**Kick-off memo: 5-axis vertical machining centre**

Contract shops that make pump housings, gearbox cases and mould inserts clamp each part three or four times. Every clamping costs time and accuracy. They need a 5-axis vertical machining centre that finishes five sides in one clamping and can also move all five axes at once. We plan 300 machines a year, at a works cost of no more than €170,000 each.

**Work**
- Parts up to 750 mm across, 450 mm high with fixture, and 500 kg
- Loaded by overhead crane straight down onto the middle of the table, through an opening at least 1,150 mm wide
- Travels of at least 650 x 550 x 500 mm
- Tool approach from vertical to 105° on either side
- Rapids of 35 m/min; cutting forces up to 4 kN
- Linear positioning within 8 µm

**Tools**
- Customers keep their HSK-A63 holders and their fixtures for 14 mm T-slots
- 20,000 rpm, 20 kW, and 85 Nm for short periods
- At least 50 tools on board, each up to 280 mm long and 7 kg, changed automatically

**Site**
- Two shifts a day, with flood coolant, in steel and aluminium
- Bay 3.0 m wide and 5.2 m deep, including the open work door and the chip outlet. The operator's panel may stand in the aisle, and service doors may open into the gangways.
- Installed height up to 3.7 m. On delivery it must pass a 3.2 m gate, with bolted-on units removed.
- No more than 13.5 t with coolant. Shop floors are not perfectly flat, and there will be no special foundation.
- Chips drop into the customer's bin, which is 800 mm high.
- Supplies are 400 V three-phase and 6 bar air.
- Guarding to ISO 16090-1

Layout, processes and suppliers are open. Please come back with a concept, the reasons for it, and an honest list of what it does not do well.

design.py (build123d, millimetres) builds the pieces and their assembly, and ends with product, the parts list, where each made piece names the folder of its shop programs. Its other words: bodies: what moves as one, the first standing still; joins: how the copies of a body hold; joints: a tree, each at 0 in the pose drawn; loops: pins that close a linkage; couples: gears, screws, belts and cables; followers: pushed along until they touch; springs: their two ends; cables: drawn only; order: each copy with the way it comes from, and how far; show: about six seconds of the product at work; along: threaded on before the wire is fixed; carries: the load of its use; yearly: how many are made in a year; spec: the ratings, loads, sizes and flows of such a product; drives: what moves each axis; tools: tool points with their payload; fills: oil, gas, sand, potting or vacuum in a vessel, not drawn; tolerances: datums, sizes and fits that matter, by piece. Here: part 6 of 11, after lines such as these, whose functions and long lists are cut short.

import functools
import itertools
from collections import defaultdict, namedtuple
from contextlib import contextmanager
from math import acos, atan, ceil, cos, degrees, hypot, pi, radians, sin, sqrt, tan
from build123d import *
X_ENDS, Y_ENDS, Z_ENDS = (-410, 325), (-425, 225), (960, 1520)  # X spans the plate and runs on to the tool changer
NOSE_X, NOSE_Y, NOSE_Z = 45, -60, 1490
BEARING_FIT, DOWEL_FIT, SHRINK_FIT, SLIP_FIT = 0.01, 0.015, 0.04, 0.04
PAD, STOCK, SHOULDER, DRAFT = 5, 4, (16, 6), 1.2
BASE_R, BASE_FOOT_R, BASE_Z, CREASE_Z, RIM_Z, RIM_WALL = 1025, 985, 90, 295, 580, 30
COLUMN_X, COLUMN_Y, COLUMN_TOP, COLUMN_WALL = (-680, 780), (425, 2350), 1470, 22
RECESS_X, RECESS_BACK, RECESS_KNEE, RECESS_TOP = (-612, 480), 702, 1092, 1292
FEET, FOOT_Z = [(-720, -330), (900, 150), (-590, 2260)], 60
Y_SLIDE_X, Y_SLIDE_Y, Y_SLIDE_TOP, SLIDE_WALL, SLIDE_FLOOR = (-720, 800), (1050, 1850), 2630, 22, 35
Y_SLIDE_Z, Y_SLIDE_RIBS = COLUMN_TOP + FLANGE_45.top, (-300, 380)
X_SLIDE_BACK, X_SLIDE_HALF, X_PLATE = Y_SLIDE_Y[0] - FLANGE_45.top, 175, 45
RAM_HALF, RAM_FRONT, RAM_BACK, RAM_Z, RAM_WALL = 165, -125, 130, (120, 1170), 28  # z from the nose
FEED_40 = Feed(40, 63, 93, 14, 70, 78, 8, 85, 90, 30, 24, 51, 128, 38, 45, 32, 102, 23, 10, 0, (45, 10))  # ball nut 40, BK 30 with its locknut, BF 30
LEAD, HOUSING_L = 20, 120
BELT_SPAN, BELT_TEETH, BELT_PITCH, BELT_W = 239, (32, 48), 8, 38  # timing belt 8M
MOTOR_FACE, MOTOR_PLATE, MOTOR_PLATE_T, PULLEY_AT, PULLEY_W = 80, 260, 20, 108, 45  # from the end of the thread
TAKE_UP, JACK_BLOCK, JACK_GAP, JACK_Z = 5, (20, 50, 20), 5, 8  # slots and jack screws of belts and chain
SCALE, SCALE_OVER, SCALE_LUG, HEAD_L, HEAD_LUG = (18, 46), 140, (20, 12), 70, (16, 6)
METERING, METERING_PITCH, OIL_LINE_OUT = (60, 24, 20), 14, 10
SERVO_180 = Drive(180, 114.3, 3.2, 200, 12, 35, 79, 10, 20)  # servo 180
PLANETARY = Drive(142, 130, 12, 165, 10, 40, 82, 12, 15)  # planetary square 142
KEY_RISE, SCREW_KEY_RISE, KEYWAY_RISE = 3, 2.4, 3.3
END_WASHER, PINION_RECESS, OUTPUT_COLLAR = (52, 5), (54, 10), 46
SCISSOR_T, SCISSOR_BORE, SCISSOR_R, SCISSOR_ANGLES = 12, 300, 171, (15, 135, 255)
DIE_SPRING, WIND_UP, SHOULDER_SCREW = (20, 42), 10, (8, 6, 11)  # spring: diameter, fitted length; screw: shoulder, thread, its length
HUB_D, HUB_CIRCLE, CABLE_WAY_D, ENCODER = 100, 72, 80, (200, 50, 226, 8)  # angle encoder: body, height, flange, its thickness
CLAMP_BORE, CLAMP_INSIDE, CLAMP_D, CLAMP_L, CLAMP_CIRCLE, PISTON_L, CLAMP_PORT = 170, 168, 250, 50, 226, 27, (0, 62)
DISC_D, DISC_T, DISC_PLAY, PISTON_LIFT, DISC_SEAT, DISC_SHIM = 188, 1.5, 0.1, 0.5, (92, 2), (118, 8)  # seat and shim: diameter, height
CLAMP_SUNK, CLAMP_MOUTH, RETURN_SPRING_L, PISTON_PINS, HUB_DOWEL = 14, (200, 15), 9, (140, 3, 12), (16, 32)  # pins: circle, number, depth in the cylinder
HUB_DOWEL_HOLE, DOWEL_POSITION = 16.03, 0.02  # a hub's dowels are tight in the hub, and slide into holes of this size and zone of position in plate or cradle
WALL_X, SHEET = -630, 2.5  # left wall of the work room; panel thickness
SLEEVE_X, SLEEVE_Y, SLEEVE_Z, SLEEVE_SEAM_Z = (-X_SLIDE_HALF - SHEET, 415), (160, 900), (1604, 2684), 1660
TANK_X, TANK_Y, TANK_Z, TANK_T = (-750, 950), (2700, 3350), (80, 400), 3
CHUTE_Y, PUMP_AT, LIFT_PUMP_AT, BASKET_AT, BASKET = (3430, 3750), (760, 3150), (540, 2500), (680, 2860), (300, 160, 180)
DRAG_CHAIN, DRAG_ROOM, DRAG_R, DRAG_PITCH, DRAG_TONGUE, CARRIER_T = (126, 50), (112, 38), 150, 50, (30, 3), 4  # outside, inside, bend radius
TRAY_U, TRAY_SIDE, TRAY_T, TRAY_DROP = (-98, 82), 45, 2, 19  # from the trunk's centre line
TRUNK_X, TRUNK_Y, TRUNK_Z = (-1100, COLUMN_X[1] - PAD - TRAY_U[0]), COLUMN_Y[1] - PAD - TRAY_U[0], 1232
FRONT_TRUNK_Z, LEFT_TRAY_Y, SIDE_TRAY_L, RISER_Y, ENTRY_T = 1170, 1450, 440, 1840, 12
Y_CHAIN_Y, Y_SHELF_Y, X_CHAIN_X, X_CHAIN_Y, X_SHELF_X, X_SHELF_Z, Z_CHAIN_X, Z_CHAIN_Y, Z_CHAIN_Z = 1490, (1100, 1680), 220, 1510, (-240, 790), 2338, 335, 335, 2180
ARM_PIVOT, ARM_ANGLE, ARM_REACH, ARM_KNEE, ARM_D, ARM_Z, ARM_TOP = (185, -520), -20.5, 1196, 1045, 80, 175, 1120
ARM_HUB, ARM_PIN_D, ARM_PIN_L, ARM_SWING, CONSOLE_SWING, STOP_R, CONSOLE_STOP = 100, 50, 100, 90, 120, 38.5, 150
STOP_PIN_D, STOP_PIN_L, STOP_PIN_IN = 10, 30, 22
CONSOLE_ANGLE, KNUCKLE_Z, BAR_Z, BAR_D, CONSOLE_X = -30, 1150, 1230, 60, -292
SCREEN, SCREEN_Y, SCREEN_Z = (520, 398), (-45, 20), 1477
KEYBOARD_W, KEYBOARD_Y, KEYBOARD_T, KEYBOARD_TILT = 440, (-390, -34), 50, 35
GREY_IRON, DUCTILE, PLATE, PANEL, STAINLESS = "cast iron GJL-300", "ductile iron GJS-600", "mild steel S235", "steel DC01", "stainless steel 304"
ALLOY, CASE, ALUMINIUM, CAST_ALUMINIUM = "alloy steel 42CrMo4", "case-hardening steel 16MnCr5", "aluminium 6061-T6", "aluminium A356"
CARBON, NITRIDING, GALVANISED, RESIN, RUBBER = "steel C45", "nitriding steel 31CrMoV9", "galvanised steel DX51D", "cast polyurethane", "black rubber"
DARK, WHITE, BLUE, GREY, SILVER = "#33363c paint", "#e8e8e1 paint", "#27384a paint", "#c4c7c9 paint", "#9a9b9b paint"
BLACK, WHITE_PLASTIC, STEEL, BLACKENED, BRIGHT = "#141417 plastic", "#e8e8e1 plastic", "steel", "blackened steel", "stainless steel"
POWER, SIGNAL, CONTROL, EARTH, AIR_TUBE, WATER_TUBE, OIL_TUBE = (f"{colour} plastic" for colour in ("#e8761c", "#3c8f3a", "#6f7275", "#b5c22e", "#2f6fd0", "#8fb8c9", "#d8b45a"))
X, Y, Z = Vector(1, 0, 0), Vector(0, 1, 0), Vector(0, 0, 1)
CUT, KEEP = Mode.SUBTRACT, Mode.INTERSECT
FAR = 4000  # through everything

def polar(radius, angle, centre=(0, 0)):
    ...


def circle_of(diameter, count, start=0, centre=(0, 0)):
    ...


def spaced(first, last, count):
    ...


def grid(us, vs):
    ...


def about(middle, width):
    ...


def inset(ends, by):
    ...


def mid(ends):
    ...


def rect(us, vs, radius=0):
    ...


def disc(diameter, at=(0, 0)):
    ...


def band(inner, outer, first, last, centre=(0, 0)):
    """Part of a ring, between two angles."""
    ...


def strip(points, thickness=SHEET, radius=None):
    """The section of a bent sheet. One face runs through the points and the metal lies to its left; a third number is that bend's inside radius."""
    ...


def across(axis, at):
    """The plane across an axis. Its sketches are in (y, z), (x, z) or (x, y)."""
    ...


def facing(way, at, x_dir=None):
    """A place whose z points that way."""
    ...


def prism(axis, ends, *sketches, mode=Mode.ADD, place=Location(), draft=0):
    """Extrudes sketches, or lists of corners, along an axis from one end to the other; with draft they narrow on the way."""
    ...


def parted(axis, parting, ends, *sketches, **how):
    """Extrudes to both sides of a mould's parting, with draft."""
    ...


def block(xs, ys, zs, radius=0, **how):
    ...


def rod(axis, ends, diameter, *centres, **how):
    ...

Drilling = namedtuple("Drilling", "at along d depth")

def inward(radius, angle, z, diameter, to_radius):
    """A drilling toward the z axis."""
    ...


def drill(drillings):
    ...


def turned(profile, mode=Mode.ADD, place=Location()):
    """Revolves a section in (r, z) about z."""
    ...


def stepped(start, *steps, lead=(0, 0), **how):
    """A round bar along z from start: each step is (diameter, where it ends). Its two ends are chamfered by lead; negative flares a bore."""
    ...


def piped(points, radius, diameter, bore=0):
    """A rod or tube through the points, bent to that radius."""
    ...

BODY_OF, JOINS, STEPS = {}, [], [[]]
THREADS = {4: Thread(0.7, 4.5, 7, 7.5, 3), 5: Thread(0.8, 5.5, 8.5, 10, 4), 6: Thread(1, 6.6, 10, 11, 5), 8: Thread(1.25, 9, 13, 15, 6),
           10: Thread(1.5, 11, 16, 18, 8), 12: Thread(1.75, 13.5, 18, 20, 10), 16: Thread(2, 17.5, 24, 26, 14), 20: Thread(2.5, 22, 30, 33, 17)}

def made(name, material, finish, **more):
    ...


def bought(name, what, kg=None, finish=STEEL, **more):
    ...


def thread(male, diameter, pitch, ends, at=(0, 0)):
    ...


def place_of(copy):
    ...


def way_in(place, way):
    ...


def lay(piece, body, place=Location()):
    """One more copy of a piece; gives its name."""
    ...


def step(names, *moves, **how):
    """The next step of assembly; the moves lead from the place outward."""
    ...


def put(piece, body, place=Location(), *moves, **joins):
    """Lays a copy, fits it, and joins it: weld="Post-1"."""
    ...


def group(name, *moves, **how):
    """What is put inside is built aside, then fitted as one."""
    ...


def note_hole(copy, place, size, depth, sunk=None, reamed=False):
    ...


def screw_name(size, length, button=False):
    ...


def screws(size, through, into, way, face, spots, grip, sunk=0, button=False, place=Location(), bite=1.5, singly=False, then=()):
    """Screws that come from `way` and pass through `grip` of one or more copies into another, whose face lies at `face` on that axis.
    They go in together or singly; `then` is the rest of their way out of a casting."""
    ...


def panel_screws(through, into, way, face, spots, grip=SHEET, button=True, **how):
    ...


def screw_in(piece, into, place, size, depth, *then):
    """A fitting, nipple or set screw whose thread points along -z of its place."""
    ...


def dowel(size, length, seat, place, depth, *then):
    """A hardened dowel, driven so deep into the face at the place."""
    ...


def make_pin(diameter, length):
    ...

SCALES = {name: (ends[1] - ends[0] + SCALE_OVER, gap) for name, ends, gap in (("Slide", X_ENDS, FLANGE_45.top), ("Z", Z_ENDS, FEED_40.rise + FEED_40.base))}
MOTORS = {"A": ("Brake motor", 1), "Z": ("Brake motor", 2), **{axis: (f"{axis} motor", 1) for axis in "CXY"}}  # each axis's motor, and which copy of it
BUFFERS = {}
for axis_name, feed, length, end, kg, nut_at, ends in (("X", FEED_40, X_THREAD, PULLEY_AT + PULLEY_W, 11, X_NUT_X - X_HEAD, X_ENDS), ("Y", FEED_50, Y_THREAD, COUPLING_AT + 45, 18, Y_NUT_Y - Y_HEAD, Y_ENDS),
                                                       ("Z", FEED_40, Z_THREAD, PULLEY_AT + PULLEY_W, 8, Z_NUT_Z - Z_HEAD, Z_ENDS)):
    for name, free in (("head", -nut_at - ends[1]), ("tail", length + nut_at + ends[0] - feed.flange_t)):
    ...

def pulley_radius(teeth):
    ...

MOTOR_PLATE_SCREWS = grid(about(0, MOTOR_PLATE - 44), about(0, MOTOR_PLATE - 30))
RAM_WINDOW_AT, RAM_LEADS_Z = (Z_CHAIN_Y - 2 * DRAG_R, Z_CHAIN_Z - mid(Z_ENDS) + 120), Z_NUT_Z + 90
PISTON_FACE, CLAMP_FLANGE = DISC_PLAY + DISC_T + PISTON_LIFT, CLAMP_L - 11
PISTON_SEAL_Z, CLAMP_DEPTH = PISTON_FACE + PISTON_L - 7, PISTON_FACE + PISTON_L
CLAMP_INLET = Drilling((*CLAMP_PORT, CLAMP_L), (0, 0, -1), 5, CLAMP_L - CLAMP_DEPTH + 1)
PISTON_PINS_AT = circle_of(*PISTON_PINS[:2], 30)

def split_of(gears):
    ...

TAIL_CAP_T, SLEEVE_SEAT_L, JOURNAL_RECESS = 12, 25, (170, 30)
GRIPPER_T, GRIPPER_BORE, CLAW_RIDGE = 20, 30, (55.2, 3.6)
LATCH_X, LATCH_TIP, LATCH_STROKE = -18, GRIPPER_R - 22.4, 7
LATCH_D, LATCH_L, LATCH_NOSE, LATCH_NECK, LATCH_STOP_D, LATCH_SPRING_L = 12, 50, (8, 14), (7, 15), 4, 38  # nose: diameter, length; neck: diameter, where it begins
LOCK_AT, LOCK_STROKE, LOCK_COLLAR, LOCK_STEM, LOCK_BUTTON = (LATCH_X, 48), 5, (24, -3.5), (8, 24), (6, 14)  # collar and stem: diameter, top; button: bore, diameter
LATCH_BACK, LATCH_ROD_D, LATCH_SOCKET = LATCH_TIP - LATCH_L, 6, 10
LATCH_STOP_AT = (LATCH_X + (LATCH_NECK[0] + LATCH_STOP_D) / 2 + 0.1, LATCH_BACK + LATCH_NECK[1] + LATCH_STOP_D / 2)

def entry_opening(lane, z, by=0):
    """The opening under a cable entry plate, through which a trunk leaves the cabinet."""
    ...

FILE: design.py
@made("Tank lid", PLATE, DARK)
def make_tank_lid():
    zs = (TANK_Z[1], TANK_Z[1] + TANK_T)
    with BuildPart() as part:
        block(TANK_X, TANK_Y, zs, 5)
        prism(Z, zs, disc(142, PUMP_AT), rect(about(BASKET_AT[0], BASKET[0] + 2), about(BASKET_AT[1], BASKET[1] + 2), 6), mode=CUT)
    return part.part


@bought("Screen basket", "stainless screen basket 300 x 160 x 180, mesh 0.5", 1.4, BRIGHT, material=STAINLESS)
def make_screen_basket():
    length, width, depth = BASKET
    with BuildPart() as part:
        block(about(0, length + 30), about(0, width + 30), (0, 2), 10)
        block(about(0, length), about(0, width), (-depth, 0), 6)
        block(about(0, length - 3), about(0, width - 3), (1.5 - depth, 2), 4.5, mode=CUT)
        prism(Y, (-width, width), *[rect(about(x, 12), (15 - depth, -30)) for x in spaced(*about(0, length - 50), 12)], mode=CUT)
    return part.part


@bought("Tank foot", "weld-on machine foot 80 high", 0.7, BLACKENED)
def make_tank_foot():
    with BuildPart() as part:
        stepped(0, (80, 15), (30, TANK_Z[0] - 6), (70, TANK_Z[0]))
    return part.part


@bought("Coolant pump", "immersion coolant pump 40 l/min 4 bar, 400 V 1.1 kW", 24, "#2f7f78 paint")
def make_coolant_pump():
    with BuildPart() as part:
        stepped(-290, (138, -170), (80, 0), (190, 12), (110, 80), (145, 320))
        block((60, 115), about(0, 80), (190, 280), 6)
    return part.part


# ======== Trays and drag chains


def make_tray(length):
    """Along x, about the trunk's centre line."""
    (near, far), floor = TRAY_U, -TRAY_DROP
    with BuildPart() as part:
        prism(X, about(0, length), strip([(near, floor + TRAY_SIDE), (near, floor), (far, floor), (far, floor + TRAY_SIDE)], TRAY_T))
        ties = grid(spaced(*about(0, length - 100), round(length / 200) + 1), spaced(*inset(TRAY_U, 25), 4))
        prism(Z, (floor, 0), *[rect(about(x, 25), about(y, 7), 3.5) for x, y in ties], mode=CUT)
    return part.part


LONG_TRAY_L = COLUMN_X[1] - COLUMN_X[0] - 2 * PAD
make_long_tray = made("Long tray", GALVANISED, "zinc steel")(functools.partial(make_tray, LONG_TRAY_L))
make_short_tray = made("Short tray", GALVANISED, "zinc steel")(functools.partial(make_tray, SIDE_TRAY_L))

# Each chain from its fixed end: its runs lie along x, the loop toward -x, the moving run above. Its place, where its moving end stands, and its loop's centre
DragChain, DRAG_HALF = namedtuple("DragChain", "place moved loop"), DRAG_CHAIN[1] / 2
Y_AT, X_AT, NOSE_AT = Pos(0, NOSE_Y, 0), Pos(NOSE_X, NOSE_Y, 0), Pos(NOSE_X, NOSE_Y, NOSE_Z)
Y_SHELF_Z, DRAG_HEIGHT = COLUMN_TOP - PAD + CARRIER_T, 2 * (DRAG_R + DRAG_HALF) + 0.2
DRAG_CHAINS = {name: DragChain(place, nose - mid(ends), (nose - ends[1] - 20) / 2) for name, place, nose, ends in (
    ("Y", facing(Z, (TRUNK_X[1], Y_CHAIN_Y, Y_SHELF_Z + DRAG_HALF), Y), NOSE_Y, Y_ENDS),
    ("X", Y_AT * Pos(X_CHAIN_X + mid(X_ENDS), X_CHAIN_Y, X_SHELF_Z + DRAG_HALF), NOSE_X, X_ENDS),
    ("Z", X_AT * facing(-Y, (Z_CHAIN_X, Z_CHAIN_Y, Z_CHAIN_Z), Z), NOSE_Z, Z_ENDS))}


def make_drag_chain(chain):
    def section(half):
        back = chain.loop - DRAG_R - half
        return strip([(chain.moved, 2 * DRAG_R + half), (back, 2 * DRAG_R + half), (back, -half), (0, -half)], 2 * half, DRAG_R - half)

    gap = rect(about(0, DRAG_PITCH - 18), about(0, DRAG_CHAIN[1] + 6))
    gaps = [Pos(chain.loop + DRAG_PITCH * (k + 0.5), z) * gap for end, z in ((0, 0), (chain.moved, 2 * DRAG_R)) for k in range(int((end - chain.loop) / DRAG_PITCH))]
    gaps += [Pos(chain.loop, DRAG_R) * Rot(0, 0, angle) * Pos(0, DRAG_R) * gap for angle in range(10, 180, 20)]
    with BuildPart() as part:
        prism(Y, about(0, DRAG_CHAIN[0]), section(DRAG_HALF))
        prism(Y, about(0, DRAG_ROOM[0]), section(DRAG_ROOM[1] / 2), mode=CUT)
        prism(Y, about(0, DRAG_ROOM[0]), *gaps, mode=CUT)
        block((0, DRAG_TONGUE[0]), about(0, DRAG_CHAIN[0]), (-DRAG_HALF, DRAG_TONGUE[1] - DRAG_HALF))
    return part.part


for name, chain in DRAG_CHAINS.items():
    length = pi * DRAG_R + chain.moved - 2 * chain.loop
    bought(f"{name} drag chain", f"drag chain {DRAG_ROOM[0]} x {DRAG_ROOM[1]}, radius {DRAG_R}, {length:.0f} long", length / 600, BLACK, material="PA6-GF30")(functools.partial(make_drag_chain, chain))


def make_carrier(axis, ends, section):
    with BuildPart() as part:
        prism(axis, ends, strip(section, CARRIER_T))
    return part.part


def carrier_of(name, axis, ends, *section, material=GALVANISED, finish="zinc steel"):
    return made(name, material, finish)(functools.partial(make_carrier, axis, ends, section))


# The carriers hold the moving ends: each in its slide's coordinates
Y_CARRIER_Y, Z_CARRIER_Z, Y_SLIDE_SIDE, RAM_SIDE = Y_CHAIN_Y - mid(Y_ENDS), Z_CHAIN_Z - mid(Z_ENDS), Y_SLIDE_X[1] - PAD, RAM_HALF + SHEET
Y_SHELF_EDGE, X_SHELF_Y, RIDGE_Y = TRUNK_X[1] + DRAG_CHAIN[0] / 2 + 10, about(X_CHAIN_Y, DRAG_CHAIN[0] + 20), Y_SLIDE_Y[0] + 120
make_y_chain_shelf = carrier_of("Y chain shelf", Y, Y_SHELF_Y, (COLUMN_X[1] - 38, COLUMN_TOP - PAD), (Y_SHELF_EDGE, COLUMN_TOP - PAD), (Y_SHELF_EDGE, COLUMN_TOP + 30))
make_y_chain_carrier = carrier_of("Y chain carrier", Y, about(Y_CARRIER_Y - 20, 100), (Y_SHELF_EDGE - 10, Y_SHELF_Z + DRAG_HEIGHT + CARRIER_T), (Y_SLIDE_SIDE, Y_SHELF_Z + DRAG_HEIGHT + CARRIER_T), (Y_SLIDE_SIDE, Y_SLIDE_Z + PAD))
make_x_chain_shelf = carrier_of("X chain shelf", X, X_SHELF_X, (RIDGE_Y - 30, Y_SLIDE_TOP), (X_SHELF_Y[0], Y_SLIDE_TOP), (X_SHELF_Y[0], X_SHELF_Z - CARRIER_T), (X_SHELF_Y[1], X_SHELF_Z - CARRIER_T))
make_z_chain_cleat = carrier_of("Z chain cleat", Z, about(Z_CHAIN_Z - 50, 180), (Z_CHAIN_X - DRAG_CHAIN[0] / 2, Z_CHAIN_Y + DRAG_HALF), (SLEEVE_X[1] - SHEET, Z_CHAIN_Y + DRAG_HALF), (SLEEVE_X[1] - SHEET, Z_CHAIN_Y + 70),
                                material=STAINLESS, finish=BRIGHT)
make_z_chain_carrier = carrier_of("Z chain carrier", Z, about(Z_CARRIER_Z - 15, 90), (RAM_SIDE, RAM_WINDOW_AT[0] + 40), (RAM_SIDE, Z_CHAIN_Y + DRAG_HALF - DRAG_HEIGHT - CARRIER_T),
                                  (Z_CHAIN_X + DRAG_CHAIN[0] / 2, Z_CHAIN_Y + DRAG_HALF - DRAG_HEIGHT - CARRIER_T))
X_CARRIER_X = (X_CHAIN_X - 70, X_CHAIN_X + 40)


@made("X chain carrier", GALVANISED, "zinc steel")
def make_x_chain_carrier():
    """Reaches back from the X slide over the Y slide's ridge; the trunk is tied under it."""
    under, web = X_SHELF_Z + DRAG_HEIGHT, X_SLIDE_BACK + 15
    with BuildPart() as part:
        prism(X, X_CARRIER_X, strip([(X_SLIDE_BACK - X_PLATE, Y_SLIDE_TOP), (web, Y_SLIDE_TOP), (web, under), (X_SHELF_Y[1], under)], CARRIER_T))
        prism(Y, (web + 30, X_SHELF_Y[1]), strip([(X_CHAIN_X, under), (Z_CHAIN_X + 70, under), (Z_CHAIN_X + 70, under + 40)], CARRIER_T))
    return part.part


# Each line's diameter and its place (u, v) in the trunk's section
def places(diameter, spots, *names):
    return {name: (diameter, *spot) for name, spot in zip(names, spots)}


ROWS = spaced(-12, 12, 4)
REAR_CABLES = {"spindle": (18, -45, 0), **places(14, grid((-27, 72), (-8, 8)), "X motor", "Z motor", "Y motor", "chiller"), **places(7, grid([50], ROWS), "X encoder", "Y encoder", "Z encoder", "spindle encoder"),
               **places(6, grid([11], ROWS), "X scale", "Y scale", "Z scale", "Z brake"), **places(5, grid([19], ROWS), "released", "tool held", "clamp empty", "probe"),
               **places(7, grid((-80, -72), ROWS), "hydraulic unit", "lubricator", "air unit", "valve island", "coolant pump", "lift pump", "conveyor", "chain motor"), **places(7, [(-88, ROWS[0])], "chain encoder")}
HOSES = {**places(14, [(-11, -8)], "coolant"), **places(10, [(-11, 8)], "nozzle air"), **places(6, grid([27], ROWS), "purge air", "oil-air", "rear oil-air", "blast air"),
         **places(10, grid([2], (-6, 6)), "water in", "water out"),
         **places(8, grid([35], ROWS), "release", "withdraw", "Z water in", "Z water out"), **places(4, grid([43], spaced(-12, 6, 5)), "Y oil", "X oil", "left Z oil", "right Z oil", "Z nut oil"),
         **places(8, grid((-62, 60), ROWS), "shutter up", "shutter down", "pot down", "pot up", "C clamp", "table water in", "table water out"), **places(6, [(43, ROWS[-1])], "oil return")}
FRONT_CABLES = {**places(14, grid((-10, -28), [0]), "A motor", "C motor"), **places(8, grid((-42, -54), (-6, 6)), "A encoder", "C encoder", "A angle", "C angle"), **places(8, [(-70, 0)], "console"),
                **places(5, [(-84, 0)], "light bar"), **places(8, grid((8, 20), [0]), "cam box", "extractor"), **places(5, grid(spaced(30, 70, 5), [0]), "guard lock", "lamp", "shutter switches", "pot switches", "door switch")}


def make_entry_plate(cables):
    """Its x is the trunk's u, its y the trunk's v."""
    with BuildPart() as part:
        prism(Z, (0, ENTRY_T), entry_opening(TRAY_U, 0, 18))
        prism(Z, (0, ENTRY_T), *[disc(diameter + 0.4, at) for diameter, *at in cables.values()], mode=CUT)
    return part.part


for name, cables in (("Rear", REAR_CABLES), ("Front", FRONT_CABLES)):
    bought(f"{name} entry plate", f"split cable entry plate with strain relief, for {len(cables)} cables", 0.25, BLACK, material="PA6")(functools.partial(make_entry_plate, cables))


# ======== Console

ARM_HUB_Z, ARM_BORE, ARM_WALL, ARM_BEND, STOP_GROOVE = about(ARM_Z, ARM_HUB), 32, 5, 2 * ARM_D, 10
HUB_CABLE_WAY = inward(ARM_HUB / 2, 0, ARM_Z + 20, 25, ARM_PIN_D / 2 - 5)
bought("Stop pin", f"hardened dowel pin ISO 8734 {STOP_PIN_D} m6 x {STOP_PIN_L}", material=STEEL)(functools.partial(make_pin, STOP_PIN_D + DOWEL_FIT, STOP_PIN_L))


@made("Arm pin", CARBON, STEEL)
def make_arm_pin():
    """Hollow, for the console's cable."""
    with BuildPart() as part:
        stepped(0, (ARM_PIN_D + 0.03, ARM_PIN_L), lead=(2, 2))
        stepped(0, (ARM_BORE, ARM_PIN_L), lead=(-3, -3), mode=CUT)
    return part.part


def stop_groove(face, first, last):
    """The groove in which a stop pin runs between two angles."""
    groove = band(*about(STOP_R, STOP_PIN_D + 0.6), *inset((first, last), -degrees((STOP_PIN_D / 2 + 0.07) / STOP_R)))
    prism(Z, (face, face + STOP_GROOVE), groove.fillet_2d(3.1, groove.vertices()), mode=CUT)


@made("Arm hub", PLATE, DARK)
def make_arm_hub():
    low = ARM_HUB_Z[0] + 2
    with BuildPart() as part:
        stepped(low, (ARM_HUB, ARM_HUB_Z[1]), lead=(1, 1), place=Rot(0, 0, 90))
        stepped(low, (ARM_PIN_D + 4, ARM_Z + 35), lead=(-1, 0), mode=CUT, place=Rot(0, 0, 90))
        stop_groove(ARM_HUB_Z[0], 180, 180 + ARM_SWING)
        drill([HUB_CABLE_WAY])
    return part.part


ARM_LEAN = (ARM_REACH - ARM_KNEE) / (ARM_TOP - ARM_Z)
ARM_WAY = [(20, 0, ARM_Z), (ARM_KNEE, 0, ARM_Z), (ARM_REACH + 20 * ARM_LEAN, 0, ARM_TOP + 20)]


@made("Arm", PLATE, DARK)
def make_arm():
    with BuildPart() as part:
        piped(ARM_WAY, ARM_BEND, ARM_D, ARM_D - 2 * ARM_WALL)
        rod(Z, (0, FAR), ARM_HUB, mode=CUT, place=Rot(0, 0, 180))
        block((0, FAR), (-FAR, FAR), (ARM_TOP, FAR), mode=CUT)
    return part.part


SOCKET_PIN_SEAT = Drilling((*polar(STOP_R, CONSOLE_STOP), KNUCKLE_Z - 2), (0, 0, -1), STOP_PIN_D, STOP_PIN_IN - 1)


@made("Arm socket", PLATE, DARK)
def make_arm_socket():
    low, top = ARM_TOP - 22, KNUCKLE_Z - 2
    with BuildPart() as part:
        stepped(low, (62, ARM_TOP), (ARM_D + 12, top), lead=(1, 1))
        stepped(low, (ARM_PIN_D + 4, top), lead=(-1, -1), mode=CUT)
        drill([SOCKET_PIN_SEAT])
    return part.part


KNUCKLE_X, HOOK_D, HOOK_R = (-77, 62), 5, 28
HOOK_WAY = [(52, 0, BAR_Z - 27), (52, 0, BAR_Z - 100), (110, 0, BAR_Z - 100), (110, 0, BAR_Z - 60)]
BAR_SEAT, PIN_SEAT = Drilling((KNUCKLE_X[0], 0, BAR_Z), (1, 0, 0), BAR_D, 57), Drilling((0, 0, KNUCKLE_Z), (0, 0, 1), ARM_PIN_D, 45)
HOOK_SEAT, KNUCKLE_AXIS = Drilling((HOOK_WAY[0][0], 0, BAR_Z - 45), (0, 0, 1), HOOK_D + 0.1, 20), facing(X, (0, 0, BAR_Z), Z)


def knuckle_core(prints=30):
    """The cable's way from the bar's seat to the pin's."""
    with BuildPart(mode=Mode.PRIVATE) as core:
        stepped(KNUCKLE_X[0] - prints, (BAR_D - 2 * STOCK, KNUCKLE_X[1] - 20), lead=(5, 8), place=KNUCKLE_AXIS)
        stepped(KNUCKLE_Z - prints, (ARM_PIN_D - 2 * STOCK, BAR_Z), lead=(5, 0))
    return core.part


def knuckle_casting():
    """Parted through both its axes."""
    with BuildPart() as part:
        turned([(0, KNUCKLE_X[0] - STOCK - 1.5), (45, KNUCKLE_X[0] - STOCK + 1.5, 2), (45, KNUCKLE_X[1] - 1, 8), (0, KNUCKLE_X[1] + 2)], place=KNUCKLE_AXIS)
        turned([(0, KNUCKLE_Z - STOCK - 1.5), (46, KNUCKLE_Z - STOCK + 1.5, 2), (46, KNUCKLE_Z + 25, 40), (41, BAR_Z), (0, BAR_Z)])
    return part.part


@made("Knuckle", CAST_ALUMINIUM, "aluminium")
def make_knuckle():
    with BuildPart() as part:
        add(knuckle_casting())
        block((KNUCKLE_X[0], FAR), (-FAR, FAR), (KNUCKLE_Z, FAR), mode=KEEP)
        add(knuckle_core(), mode=CUT)
        drill([BAR_SEAT, PIN_SEAT, HOOK_SEAT])
        stop_groove(KNUCKLE_Z, CONSOLE_STOP - CONSOLE_SWING, CONSOLE_STOP)
    return part.part


@made("Cable hook", STAINLESS, BRIGHT)
def make_cable_hook():
    with BuildPart() as part:
        piped(HOOK_WAY, HOOK_R, HOOK_D)
    return part.part


BAR_FLAT, LUGS_X = 26, about(0, KEYBOARD_W - 56)
BAR_BORE = 32  # the cable way, into which the right lug's tapped hole opens
BAR_X, BAR_FLAT_X = (CONSOLE_X - KEYBOARD_W / 2 + 6, KNUCKLE_X[0] + BAR_SEAT.depth), about(CONSOLE_X, 320)
# The cables leave the bar for the screen and for the keyboard
BAR_OUTLETS = [Drilling(Vector(CONSOLE_X + x, 0, BAR_Z) + way * BAR_D / 2, -way, 14, BAR_D / 2 - 8) for x, way in ((0, Z), (40, -Y.rotate(Axis.X, KEYBOARD_TILT)))]


@made("Console bar", ALUMINIUM, "#1d1e21 paint")
def make_console_bar():
    with BuildPart() as part:
        stepped(BAR_X[0], (BAR_D, KNUCKLE_X[0]), (BAR_D + SHRINK_FIT, BAR_X[1]), lead=(1, 1), place=KNUCKLE_AXIS)
        rod(X, (CONSOLE_X - 30, 0), BAR_BORE, (0, BAR_Z), mode=CUT)
        block(BAR_FLAT_X, (-FAR, FAR), (BAR_Z + BAR_FLAT, FAR), mode=CUT)
        drill(BAR_OUTLETS)
    return part.part


SCREEN_PARTING, SCREEN_INLET = SCREEN_Y[1] - 8, Drilling((0, 0, BAR_Z + BAR_FLAT), (0, 0, 1), 14, 48)


def screen_outline(by, radius):
    return rect(about(0, SCREEN[0] - 2 * by), about(SCREEN_Z, SCREEN[1] - 2 * by), radius)


def screen_room():
    with BuildPart(mode=Mode.PRIVATE) as room:
        prism(Y, (SCREEN_Y[0], SCREEN_Y[1] - 5), screen_outline(21, 24), draft=2)
        fillet(room.edges().group_by(Axis.Y)[-1], 4)
    return room.part


def screen_casting():
    with BuildPart() as part:
        parted(Y, SCREEN_PARTING, SCREEN_Y, screen_outline(0, 42))
        fillet(part.edges().group_by(Axis.Y)[0] + part.edges().group_by(Axis.Y)[-1], 7)
        prism(Y, (SCREEN_PARTING, -14), rect(about(0, 300), (BAR_Z + BAR_FLAT - STOCK, SCREEN_Z), 3), draft=DRAFT)
        add(screen_room(), mode=CUT)
    return part.part


@made("Screen housing", CAST_ALUMINIUM, "#8b8c8a paint")
def make_screen_housing():
    with BuildPart() as part:
        add(screen_casting())
        block((-FAR, FAR), (-FAR, FAR), (0, BAR_Z + BAR_FLAT), mode=CUT)
        drill([SCREEN_INLET])
    return part.part


DISPLAY = "19 inch operator display with glass front, 24 V 45 W"
LIT_AREA = rect(about(0, 376), about(SCREEN_Z + 14, 301))


@bought("Display", DISPLAY, 5, BLACK)
def make_display():
    front, back = SCREEN_Y
    with BuildPart() as part:
        prism(Y, (front + 1, back - 5), screen_outline(22, 24), draft=2)
        chamfer(part.edges().group_by(Axis.Y)[-1], 4)
        prism(Y, (front, front + 4), LIT_AREA, mode=CUT)
    return part.part


@bought("Display panel", DISPLAY, 1.5, "#bcc8f4 plastic")
def make_display_panel():
    with BuildPart() as part:
        prism(Y, (SCREEN_Y[0] + 1.5, SCREEN_Y[0] + 4), LIT_AREA)
    return part.part


KEYS_Z, BEZEL_Z, UNDER_Z, PLUG_L, HANDWHEEL_TAIL, HANDWHEEL_CABLE = KEYBOARD_T / 2, KEYBOARD_T / 2 - 6, -KEYBOARD_T / 2, 76, -116, 8
STOP_AT, KNOBS_AT, SWITCHES_AT = (-160, -160), grid([-160], (-230, -305)), [(-160, -108), (-104, -212), (-104, -260)]
HANDWHEEL_AT, SOCKET_AT, MAGNETS_AT, HANDWHEEL_PLATE_T = (124, -220), (0, -197), [(0, -45), (0, 35)], 1
PLUG_SEAT = Drilling((*SOCKET_AT, UNDER_Z), (0, 0, 1), 20, 9)


def keyboard_outline(by):
    return rect(about(0, KEYBOARD_W - 2 * by), inset(KEYBOARD_Y, by), 30 - by)


KEYBOARD_INLET, SOCKET_RING, POD_Y, POD_Z = Drilling((40, KEYBOARD_Y[1], 0), (0, -1, 0), 14, 10), (117, 121), (-295, -175), (-8, BEZEL_Z - 3)


def keyboard_room():
    with BuildPart(mode=Mode.PRIVATE) as room:
        prism(Z, (BEZEL_Z, UNDER_Z + 8), keyboard_outline(7), draft=2)
        fillet(room.edges().group_by(Axis.Z)[0], 8)
    return room.part


def keyboard_casting():
    """Parted through the axis of its lugs."""
    with BuildPart(mode=Mode.PRIVATE) as lugs:
        parted(Z, 0, (-40, 40), *[rect(about(x, 44), (KEYBOARD_Y[1] - 22, 42)) for x in LUGS_X])
        prism(X, (-FAR, FAR), *(disc(78) + rect((-FAR, 0), (-12, BEZEL_Z))).faces(), mode=KEEP)
    with BuildPart() as part:
        parted(Z, 0, (UNDER_Z, BEZEL_Z), keyboard_outline(0))
        fillet(part.edges().group_by(Axis.Z)[0], 16)
        parted(Z, 0, POD_Z, rect((0, KEYBOARD_W / 2 + 24), POD_Y, 10))  # pod of the data sockets
        add(lugs.part)
        add(keyboard_room(), mode=CUT)
    return part.part


@made("Keyboard housing", CAST_ALUMINIUM, "#2b2d32 paint")
def make_keyboard_housing():
    with BuildPart() as part:
        add(keyboard_casting())
        rod(X, (-FAR, FAR), BAR_D + 0.1, mode=CUT)
        prism(Z, (UNDER_Z, UNDER_Z + 1), disc(SOCKET_RING[1], SOCKET_AT) - disc(SOCKET_RING[0], SOCKET_AT), mode=CUT)
        drill([KEYBOARD_INLET, PLUG_SEAT])
    return part.part


STOP_BUTTON, CONTROLS_AT, BARREL = "emergency stop button 22 with yellow collar, 24 V", [STOP_AT, *KNOBS_AT, *SWITCHES_AT], thread(True, 22, 1, (-18, 0))
HANDWHEEL = "portable electronic handwheel with axis selector, six keys and emergency stop, 24 V"


@bought("Keyboard", "machine control keyboard with touch pad, 24 V", 3.5, "#dcdcda plastic", threads=[thread(False, 22, 1, (KEYS_Z - 22, KEYS_Z), at) for at in CONTROLS_AT])
def make_keyboard():
    # Key fields: first column, first row, columns, rows
    fields = [(-72, -83, 13, 3), (-72, -163, 2, 2), (-20, -163, 3, 2), (56, -148, 3, 3), (126, -148, 3, 3), (-50, -214, 3, 4), (28, -214, 4, 4), (126, -214, 3, 4)]
    keys = [rect(about(x + 20 * i, 15), about(y - 19 * j, 14)) for x, y, columns, rows in fields for i in range(columns) for j in range(rows)]
    with BuildPart() as part:
        prism(Z, (UNDER_Z + 8, BEZEL_Z), keyboard_outline(10))
        chamfer(part.edges().group_by(Axis.Z)[0], 7)
        prism(Z, (BEZEL_Z, KEYS_Z), keyboard_outline(0.5))
        chamfer(part.edges().group_by(Axis.Z)[-1], 2)
        block(about(20, 290), (-62, -46), (KEYS_Z - 12, KEYS_Z), 5, mode=CUT)  # pen tray
        rod(Z, (UNDER_Z, UNDER_Z + 20), 50, SOCKET_AT, mode=CUT)  # room behind the handwheel's socket
        prism(Z, (KEYS_Z, KEYS_Z + 2), *keys, *[rect(about(x, 22), about(-313, 20), 3) for x in spaced(48, 164, 5)])
        block((-90, 10), (-372, -287), (KEYS_Z - 1, KEYS_Z), 4, mode=CUT)
        block((-69, -11), (-338, -304), (KEYS_Z - 2, KEYS_Z), 2, mode=CUT)
        rod(Z, (KEYS_Z - 30, KEYS_Z), 22, *CONTROLS_AT, mode=CUT)  # ring nuts M22x1
    return part.part


def make_stop_collar(diameter):
    with BuildPart() as part:
        stepped(-18, (22, 0), (diameter, 1.5), (24, 8))
        rod(Z, (-10, 8), 14, mode=CUT)
    return part.part


def make_stop_button():
    with BuildPart() as part:
        turned([(0, -10), (7, -10), (7, 12), (13, 12), (16, 18), (16, 27, 3), (0, 27)])
        rod(Z, (20, 27), 2, *circle_of(33, 18), mode=CUT)  # grip
        turned(rect((7, 7.6), (26.7, 27)), mode=CUT)
    return part.part

def make_knob(diameter):
    with BuildPart() as part:
        turned([(0, -18), (11, -18), (11, 0), (diameter / 2, 0), (diameter / 2 - 2, 16, 2), (0, 16)])
        block(about(0, 4), about(0, diameter - 8), (16, 20))
    return part.part


for name, what, diameter, more in (("Panel", STOP_BUTTON, 40, {"threads": [BARREL]}), ("Handwheel", HANDWHEEL, 26, {})):
    bought(f"{name} stop collar", what, 0.04, "#e6c822 plastic", **more)(functools.partial(make_stop_collar, diameter))
    bought(f"{name} stop button", what, 0.02, "#c8323a plastic")(make_stop_button)
bought("Override knob", "override switch 22 with knob, 24 V", 0.06, BLACK, threads=[BARREL])(functools.partial(make_knob, 34))
bought("Selector", "selector switch 22, 24 V", 0.04, BLACK, threads=[BARREL])(functools.partial(make_knob, 26))


@made("Handwheel plate", "stainless steel 430", BRIGHT)
def make_handwheel_plate():
    with BuildPart() as part:
        block((72, KEYBOARD_W / 2 - 30), inset(KEYBOARD_Y, 17), (UNDER_Z - HANDWHEEL_PLATE_T, UNDER_Z), 6)
    return part.part


@bought("Handwheel", HANDWHEEL, 0.6, "#202126 plastic")
def make_handwheel():
    """Its back lies on z = 0; the stop button is at +y."""
    with BuildPart() as part:
        prism(Z, (0, 42), [(-39, -98, 36), (39, -98, 36), (43, 30, 80), (35, 66, 12), (-35, 66, 12), (-43, 30, 80)])
        fillet(part.edges().group_by(Axis.Z)[-1], 5)
        back = part.faces().sort_by(Axis.Z)[0]
        prism(Z, (35, 35.6), back - Face(back.outer_wire().offset_2d(-0.6)), mode=CUT)  # seam of the two shells
        prism(Z, (41.5, 42), rect((-35, 35), (-8, 58), 10) - rect((-34.4, 34.4), (-7.4, 57.4), 9.4), mode=CUT)  # edge of the key foil
        turned([(0, 40), (37, 40), (36, 46), (29, 46), (28, 68, 10), (0, 68)], place=Pos(0, -54))
        prism(Z, (45.6, 46), *[Pos(0, -54) * Rot(0, 0, 3.6 * k) * rect((31 if k % 10 == 0 else 33, 35.5), about(0, 0.5)) for k in range(100)], mode=CUT)
        turned([(0, 66.5), (4, 66.5), (6, 68), (0, 68)], mode=CUT, place=Pos(4, -65))  # finger dimple
        rod(X, (-30, -24), 4, (-54, 53), mode=CUT)  # the wheel's set screw
        selector = Pos(-22, 38)
        stepped(42, (16, 46), (15, 60), place=selector)
        rod(Z, (47, 60), 2, *circle_of(16, 12, 15), mode=CUT, place=selector)
        prism(Z, (41.7, 42), *[Rot(0, 0, angle) * rect((8.5, 11.5), about(0, 0.5)) for angle in spaced(90, 210, 5)], mode=CUT, place=selector)  # a tick for each axis
        rod(Z, (41.7, 42), 2, (0, -14), mode=CUT)  # the wheel's index
        block(about(-22, 1), (38, 46), (59.5, 60), mode=CUT)  # the axis switch's pointer
        prism(Z, (42, 43), *[rect(about(x, 12), about(y, 11), 1) for x, y in grid((1, 23), (9, 28, 47))])
        rod(Y, (46, 66), 22, (0, 21), mode=CUT)
        rod(Y, (HANDWHEEL_TAIL, -96), 10, (0, 18))
        rod(Z, (0, 4), 25.2, *MAGNETS_AT, mode=CUT)
    return part.part


@bought("Magnet", "MAGNET 25x4")
def make_magnet():
    with BuildPart() as part:
        rod(Z, (0, 4), 25)
    return part.part


def fluted(ends, at=(0, 0)):
    """The grip of an M23 plug's nut."""
    rod(Z, ends, 4, *circle_of(30, 12, 15, at), mode=CUT)


@bought("Handwheel plug", "M23 flange socket with plug, 17 pins", 0.2, "chrome")
def make_handwheel_plug():
    with BuildPart() as part:
        block(about(0, 35), about(0, 35), (0, 3), 3)
        block(about(0, 32), (17, 30), (0, 0.6), 2)  # the socket's marker tab
        stepped(3, (23, 14), (28, 30), (25, 36), (27, PLUG_L - 8), (22, PLUG_L))
        for z in (46, 56):
            turned(rect((13, 14), about(z, 0.8)), mode=CUT)  # joints of the plug's shell
        fluted((14, 26))
    return part.part


TIES_Z, BRIDGING_AXIS = (4, 48), (19.5, 0)


@bought("Cable tag", "cable marker 54 x 10 with two ties", 0.004, "#e6c822 plastic", material="PA6")
def make_cable_tag():
    """The handwheel's cable runs along z through both ties; the lower one also goes round the bridging plug."""
    with BuildPart() as part:
        block((-6.5, -4.5), about(0, 10), inset(TIES_Z, -5))
        for z in TIES_Z:
            rod(Z, about(z, 3), 11)
        prism(Z, about(TIES_Z[1], 3), disc(28, BRIDGING_AXIS), rect((0, 10), about(0, 5)))
        prism(Z, inset(TIES_Z, -5), disc(HANDWHEEL_CABLE), disc(25, BRIDGING_AXIS), mode=CUT)
    return part.part


@bought("Bridging plug", "M23 bridging plug for the handwheel's socket", 0.09, "chrome")
def make_bridging_plug():
    with BuildPart() as part:
        stepped(22, (20, 32), (25, 62), (28, 84), lead=(2, 1))
        stepped(70, (22, 84), mode=CUT)
        fluted((62, 76))
    return part.part


# ======== Assembly: each copy's body, place, way in and fastening, in the order of building

HOME, JOINTS, COUPLES, SPRINGS, FOLLOWERS, CABLES = Location(), [], [], [], [], []


def joint(name, kind, on, moves, place, **more):
    """A joint along the z of a place."""
    JOINTS.append({"name": name, "type": kind, "on": on, "moves": moves, "at": list(place.position), "axis": [round(v, 9) for v in way_in(place, Z)], **more})


def put_unit(fixed, on, moving, moves, place, *way):
    """The two parts of a bought unit go in together."""
    pair = lay(fixed, on, place), lay(moving, moves, place)
    step(pair, *way)
    return pair


def point(place, *at):
    return (place * Pos(*at)).position


def mouth_of(drilling):
    """The place at a drilling's mouth, with z pointing out of it."""
    return Plane(drilling.at, z_dir=-Vector(drilling.along)).location


def line(diameter, finish, corners, bend=4):
    """A cable, hose or pipe through corners (body, point); each bend begins so many diameters before its corner, if there is room."""
    corners = [corner for k, corner in enumerate(corners) if not k or (corner[1] - corners[k - 1][1]).length > 0.5]
    sides, through = [end - start for (_, start), (_, end) in zip(corners, corners[1:])], []
    for (body, at), before, after in zip(corners, [None, *sides], [*sides, None]):
        leg = 0 if None in (before, after) else min(bend * diameter, 0.48 * before.length, 0.48 * after.length)
        for along, off in ((side.normalized(), off) for side, off in ((before, -leg), (after, leg)) if side is not None):
            through.append([body, [round(v, 2) for v in at + along * off], [round(v, 4) for v in along]])
    CABLES.append({"d": diameter, "finish": finish, "through": through})


def carried(body, place, *corners):
    return [(body, point(place, *at)) for at in corners]


def put_o_ring(bore, body, place):
    """Stretched over into its groove."""
    step([lay(f"O-ring {bore}", body, place)], in_place="opened")


def put_grommet(hole, sheet, way, face, at):
    """Buttoned into a sheet that reaches from that face along `way`."""
    put(f"Grommet {hole}", "frame", facing(way, across(way, face).from_local_coords(at)), way * 20, snap=sheet)


def put_bulkhead(name, nut, place, *then):
    put(name, "frame", place, way_in(place, Z) * 100)
    put(nut, "frame", place * Pos(0, 0, -SHEET - 5), way_in(place, Z) * -30, *then)


def put_drag_chain(axis, bed, *moves, then=()):
    place = DRAG_CHAINS[axis].place
    panel_screws(put(f"{axis} drag chain", BODY_OF[bed], place, *moves), bed, Z, -DRAG_HALF, grid([DRAG_TONGUE[0] - 12], about(0, 80)), DRAG_TONGUE[1], place=place, then=then)


def put_end_washer(shaft, place):
    """Holds a hub, whose face lies at the place, on its shaft."""
    washer = put("End washer", BODY_OF[shaft], place, way_in(place, Z) * 30)
    screws(8, washer, shaft, Z, -0.5, [(0, 0)], END_WASHER[1] + 0.5, button=True, place=place, bite=1.3)


def put_set_screw(hub, z, rim, key_top):
    """Bears on the key, which lies on +x of the hub."""
    place = place_of(hub) * facing(X, (0, 0, z))
    note_hole(hub, place * Pos(0, 0, rim), 8, rim - key_top)
    put("Set screw", BODY_OF[hub], place * Pos(0, 0, key_top + 10), way_in(place, Z) * (rim - key_top + 2))


def put_jack(bed, place):
    """A jack screw that pushes along -x on a face at the place."""
    jack = put("Jack block", BODY_OF[bed], place, way_in(place, Z) * 40)
    screws(6, jack, bed, Z, 0, grid([JACK_GAP + JACK_BLOCK[0] / 2], inset(about(0, JACK_BLOCK[1]), 9)), JACK_BLOCK[2], 6.5, place=place)
    note_hole(jack, place * facing(X, (JACK_GAP + JACK_BLOCK[0], 0, JACK_Z)), 8, JACK_BLOCK[0] + 3)
    length = JACK_GAP + JACK_BLOCK[0] + TAKE_UP
    put(screw_name(8, length), BODY_OF[bed], place * facing(X, (length, 0, JACK_Z)), way_in(place, X) * 32)


def put_scale(axis, bed, place):
    lugs = grid(about(0, SCALES[axis][0] + SCALE_LUG[0]), [0])
    screws(6, put(f"{axis} scale", BODY_OF[bed], place, way_in(place, Z) * 150), bed, Z, 0, lugs, SCALE_LUG[1], place=place)


def put_scale_head(axis, slide, place):
    head = put(f"{axis} scale head", BODY_OF[slide], place, way_in(place, -Z) * 60)
    screws(5, head, slide, -Z, SCALES[axis][1], grid(about(0, HEAD_L + HEAD_LUG[0]), [0]), HEAD_LUG[1], button=True, place=place)


def put_metering(slide, place, ways):
    """A metering block on the slide's face, with a line to each guide block and the nut. Each way is a list of (x, y) on that face; the outlets point along y."""
    unit, body = put("Metering block", BODY_OF[slide], place, way_in(place, Z) * 60), BODY_OF[slide]
    screws(5, unit, slide, Z, 0, grid(about(0, METERING[0] - 11), [0]), METERING[2], place=place)
    for (x, y), *rest in ways:
        outlet = (x, (METERING[1] / 2 + 8) * (1 if y > 0 else -1))
        line(4, OIL_TUBE, carried(body, place, *[(*at, OIL_LINE_OUT)[:3] for at in (outlet, (x, y), *rest)]))


def put_bearing(name, on, moves, place, way, shaft=None, housing=None):
    outer, inner = put_unit(f"{name} outer ring", on, f"{name} inner ring", moves, place, way)
    JOINS.extend([ring, seat, "press"] for ring, seat in ((inner, shaft), (outer, housing)) if seat)
    return outer, inner


def put_drive(name, face, on, moves, place, seat, travel=150):
    """A motor or reducer, with its shaft along z, screwed to its seat."""
    case, shaft = put_unit(f"{name} case", on, f"{name} shaft", moves, place, way_in(place, -Z) * travel)
    screws(face.bolt, case, seat, -Z, 0, circle_of(face.circle, 4, 45), face.flange_t, place=place, bite=1.2, singly=face == PLANETARY)
    return case, shaft


def put_guide(name, guide, length, bed, rider, place, blocks_at):
    """A rail along x with its blocks, screwed to its bed; gives the blocks."""
    rail, holes = put(f"{name} rail", BODY_OF[bed], place, way_in(place, Z) * 100), ceil(length / guide.pitch)
    screws(guide.bolt, rail, bed, Z, 0, grid(spaced(*about(0, (holes - 1) * guide.pitch), holes), [0]), guide.height, round(1.4 * guide.bolt), place=place)
    ends = about(0, length + guide.block_l + 10)
    return [put(f"{name} block", rider, place * Pos(at, 0), way_in(place, X) * (end - at)) for at, end in zip(blocks_at, ends)]


def screw_to_blocks(guide, slide, blocks, grip, **how):
    for copy in blocks:
        screws(guide.block_bolt, slide, copy, Z, guide.top, grid(about(0, guide.along), about(0, guide.across)), grip, place=place_of(copy), bite=1, **how)


def put_ball_screw(axis, feed, length, nut_at, bed, rider, place):
    """A screw along z with nut, housing and supports; its bed lies toward -x. Gives the nut housing."""
    on, spin, along, nut_place = BODY_OF[bed], f"{axis.lower()} screw", way_in(place, Z), place * Pos(0, 0, nut_at)
    with group(f"{axis} feed", way_in(place, X) * 200):
        screw, nut = lay(f"{axis} screw", spin, place), lay(f"{axis} nut", rider, nut_place)
        step([screw, nut])
        housing = put(f"Nut housing {feed.d}", rider, nut_place, along * (250 - nut_at))
        screws(feed.bolt, nut, housing, -Z, -HOUSING_L / 2, [polar(feed.circle / 2, side + a) for side in (0, 180) for a in (-45, -15, 15, 45)], feed.flange_t, place=nut_place, bite=1.2)
        with group(f"{axis} floating support", along * -140):
            floating = put(f"Floating support {feed.journal}", on, place * Pos(0, 0, -length - feed.floating_l))
            put(BUFFERS[axis, "tail"], on, place * Pos(0, 0, -length), along * 20)
        with group(f"{axis} fixed support", along * 520):
            fixed = put(f"Fixed support {feed.journal}", on, place)
            put(BUFFERS[axis, "head"], on, place * Rot(180, 0, 0), along * -20)
        put(f"Locknut {feed.journal}", spin, place * Pos(0, 0, feed.fixed_l), along * 130)
    screws(feed.support_bolt, fixed, bed, X, -feed.base, grid(about(0, feed.across), about(feed.fixed_l / 2, feed.along)), feed.base, feed.sunk, place=place)
    screws(feed.support_bolt, floating, bed, X, -feed.base, grid(about(0, feed.across), [-length - feed.floating_l / 2]), feed.base, feed.sunk, place=place)
    joint(spin, "hinge", on, spin, place)
    COUPLES.append({"follows": spin, "drive": f"{axis.lower()} axis", "ratio": -360 / LEAD, "between": [screw, nut], "unit": True})
    return housing


def screw_to_housing(feed, slide, housing, grip, *then):
    screws(12, slide, housing, X, feed.rise, grid(about(0, feed.housing_w - 30), about(0, 50)), grip, place=place_of(housing), bite=1.2, then=then)


def put_belt_drive(axis, bed, place):
    on, rotor, spin, along = BODY_OF[bed], f"{axis.lower()} motor", f"{axis.lower()} screw", way_in(place, Z)
    seat = place * Pos(-BELT_SPAN, 0, MOTOR_FACE)
    with group(f"{axis} drive", along * 400):
        plate = put("Motor plate", on, seat)
        _, shaft = put_drive(MOTORS[axis][0], SERVO_180, on, rotor, seat, plate)
    screws(10, plate, bed, Z, 0, MOTOR_PLATE_SCREWS, MOTOR_PLATE_T, place=seat)
    put_jack(bed, seat * Pos(MOTOR_PLATE / 2, 95))
    small = put("Motor pulley", rotor, place * Pos(-BELT_SPAN, 0, PULLEY_AT), along * 60, press=shaft)
    put_set_screw(small, PULLEY_W / 2, pulley_radius(BELT_TEETH[0]), SERVO_180.shaft / 2 + KEY_RISE)
    large = put("Screw pulley", spin, place * Pos(0, 0, PULLEY_AT), along * 60, press=f"{axis} screw-1")
    put_set_screw(large, PULLEY_W / 2, pulley_radius(BELT_TEETH[1]), FEED_40.end / 2 + SCREW_KEY_RISE)
    belt = lay("Belt", on, place * Pos(0, 0, PULLEY_AT))
    step([belt], in_place="wound")
    joint(rotor, "hinge", on, rotor, seat)
    COUPLES.append({"follows": rotor, "drive": spin, "between": [small, large], "belt": belt})


def put_scissor_ring(axis, gears, wheel):
    place, body, (_, size, length) = place_of(wheel) * Pos(0, 0, split_of(gears)), BODY_OF[wheel], SHOULDER_SCREW
    out, seats = way_in(place, Z) * 40, [place * Pos(*polar(SCISSOR_R, angle + 60)) for angle in SCISSOR_ANGLES]
    step([lay("Die spring", body, place * Rot(0, 0, angle) * facing(Y, (SCISSOR_R, -DIE_SPRING[1] / 2, 0))) for angle in SCISSOR_ANGLES], out)
    put(f"{axis} scissor ring", body, place, out)
    step([lay("Shoulder screw", body, seat) for seat in seats], out)
    for seat in seats:
        note_hole(wheel, seat, size, length + 2 * THREADS[size].pitch)


def put_pinion_drive(axis, gears, ratio, motor, motor_seat, seat, place, pinion_seat, wheel):
    """Motor, reducer and pinion, built aside and screwed to their seat."""
    on, name = BODY_OF[seat], axis.lower()
    with group(f"{axis} drive", way_in(place, -Z) * 200):
        case, shaft, hub = lay(f"{axis} reducer case", on, place), lay(f"{axis} reducer shaft", f"{name} pinion", place), lay(f"{axis} reducer input", f"{name} motor", place * motor_seat)
        step([case, shaft, hub])
        pinion = put(f"{axis} pinion", f"{name} pinion", place * Pos(0, 0, pinion_seat[0]), way_in(place, Z) * 80, press=shaft)
        put_end_washer(shaft, place * Pos(0, 0, pinion_seat[1]))
        _, rotor = put_drive(MOTORS[axis][0], motor, on, f"{name} motor", place * motor_seat, case)
        JOINS.append([hub, rotor, "press"])
    for side in (1, -1):
        spots = [polar(PLANETARY.circle / 2, side * angle) for angle in (45, 135)]
        screws(PLANETARY.bolt, case, seat, -Z, 0, spots, PLANETARY.flange_t, place=place, then=(way_in(place, Y) * side * 80, way_in(place, -Z) * 600))
    put_jack(seat, place * facing(-Z, (-PLANETARY.flange / 2, 0, 0), -X))
    joint(f"{name} pinion", "hinge", on, f"{name} pinion", place)
    joint(f"{name} motor", "hinge", on, f"{name} motor", place * motor_seat)
    COUPLES.append({"follows": f"{name} pinion", "drive": f"{name} axis", "ratio": -gears.wheel / gears.pinion, "between": [pinion, wheel]})
    COUPLES.append({"follows": f"{name} motor", "drive": f"{name} pinion", "ratio": ratio, "between": [hub, shaft], "unit": True})


def put_angle_encoder(on, hub, place):
    """Its hollow shaft is pressed onto the hub; gives its case."""
    case, shaft = put_unit("Angle encoder case", on, "Angle encoder shaft", BODY_OF[hub], place, way_in(place, Z) * 450)
    JOINS.append([shaft, hub, "press"])
    return case


def encoder_screws(case, seat):
    screws(5, case, seat, Z, 0, circle_of(ENCODER[2] - 12, 4, 45), ENCODER[3], button=True, place=place_of(case))


def put_hub_dowels(hub, place, length):
    """Two dowels in each end of a clamp's hub take the torque. The hub stands on the place."""
    size, pin = HUB_DOWEL
    for at in circle_of(HUB_CIRCLE, 2, 90):
        dowel(size, pin, hub, place * facing(-Z, (*at, 0)), pin / 2)
        dowel(size, pin, hub, place * Pos(*at, length), pin - DISC_SHIM[1] - 4)


def note_hub_dowels(turns_with, place):
    """Their holes in the piece that the hub turns with."""
    for at in circle_of(HUB_CIRCLE, 2, 90):
        note_hole(turns_with, place * Pos(*at), HUB_DOWEL_HOLE, HUB_DOWEL[1] / 2 + 2, reamed=True)


def put_clamp(axis, hub, turns_with, length, seat, place, *between):
    """The disc's screws hold its hub, of that length, to what turns; the cylinder stands on the place and is screwed to the seat."""
    out, on = way_in(place, Z), BODY_OF[seat]
    shim, plate = put("Disc shim", BODY_OF[hub], place * Pos(0, 0, DISC_PLAY - DISC_SHIM[1]), out * 60), put("Clamp disc", BODY_OF[hub], place, out * 60)
    for at in circle_of(HUB_CIRCLE, 2, 90):
        for copy, top, depth in ((shim, DISC_PLAY, DISC_SHIM[1]), (plate, DISC_PLAY + DISC_T, DISC_T)):
            note_hole(copy, place * Pos(*at, top), HUB_DOWEL[0], depth + 1, reamed=True)
    screws(12, [plate, shim, hub], turns_with, Z, DISC_PLAY - DISC_SHIM[1] - length, circle_of(HUB_CIRCLE, 6), length + DISC_SHIM[1] + DISC_T, place=place)
    with group(f"{axis} clamp", out * 80):
        cylinder = put("Clamp cylinder", on, place)
        for at in PISTON_PINS_AT:
            mouth = place * facing(-Z, (*at, CLAMP_DEPTH + 1))
            note_hole(cylinder, mouth, STOP_PIN_D, PISTON_PINS[2] + 0.5, reamed=True)
            put("Stop pin", on, mouth * Pos(0, 0, -PISTON_PINS[2]), out * -50, press=cylinder)
        with group(f"{axis} clamp piston", out * -40):
            put("Clamp piston", on, place)
            put_o_ring(165, on, place * Pos(0, 0, PISTON_SEAL_Z))
        put("Return spring", on, place, out * -20)
        screw_in("Banjo fitting", cylinder, place * mouth_of(CLAMP_INLET), 10, 9)
    bolts, under = circle_of(CLAMP_CIRCLE, 8, 22.5), TAIL_CAP_T * len(between)
    screws(10, [cylinder, *between], seat, Z, -under, bolts, CLAMP_FLANGE + under, CLAMP_SUNK, place=place)


def put_claw_latch(name, gripper, place):
    """The latch and the lock pin of the claw that lies on +y of the place."""
    latch_body, lock_body, out = f"{name} latch", f"{name} lock", way_in(place, Y)
    latch_at, lock_at = place * facing(Y, (LATCH_X, LATCH_BACK, 0)), place * Pos(*LOCK_AT)
    pin = put("Lock pin", lock_body, lock_at, -Z * 50)
    lock_spring = put("Lock spring", "gripper", lock_at * Pos(0, 0, GRIPPER_T / 2), Z * 30)
    button = put("Lock button", lock_body, lock_at * Pos(0, 0, LOCK_STEM[1]), Z * 20, press=pin)
    with group(f"{latch_body} with rod", out * 260):
        latch = put("Latch", latch_body, latch_at)
        put("Latch rod", latch_body, latch_at, out * -20, press=latch)
        latch_spring = put("Latch spring", "gripper", latch_at * Pos(0, 0, -LATCH_SPRING_L), out * -220)
    dowel(LATCH_STOP_D, GRIPPER_T, gripper, place * Pos(*LATCH_STOP_AT, GRIPPER_T / 2), GRIPPER_T)
    for body, at, travel, spring, ends in ((latch_body, latch_at, [-LATCH_STROKE, 0], latch_spring, (-LATCH_SPRING_L, 0)), (lock_body, lock_at, [0, LOCK_STROKE], lock_spring, (GRIPPER_T / 2, LOCK_STEM[1]))):
        joint(body, "slide", "gripper", body, at, range=travel)
        SPRINGS.append({"copy": spring, "from": ["gripper", list(point(at, 0, 0, ends[0]))], "to": [body, list(point(at, 0, 0, ends[1]))]})
    FOLLOWERS.append({"joint": lock_body, "between": [button, "Cam box case-1"], "toward": 1})


# ---- Column on its feet
column = put("Column", "frame")
for at in FEET:
    put("Foot", "frame", Pos(*at), -Z * 100)
put("Arm pin", "frame", Pos(*ARM_PIVOT, BASE_Z - 20), -Z * 120, press=column)
put("Stop pin", "frame", Pos(*polar(STOP_R, ARM_ANGLE + 180, ARM_PIVOT), ARM_HUB_Z[0] - STOP_PIN_IN), Z * 70, -Y * 400, press=column)
put("Recess lining", "frame", HOME, -Y * 320, Z * 1000)
panel_screws("Recess lining-1", column, -Y, RECESS_BACK, grid(spaced(*inset(RECESS_X, 140), 3), (600, 900)))
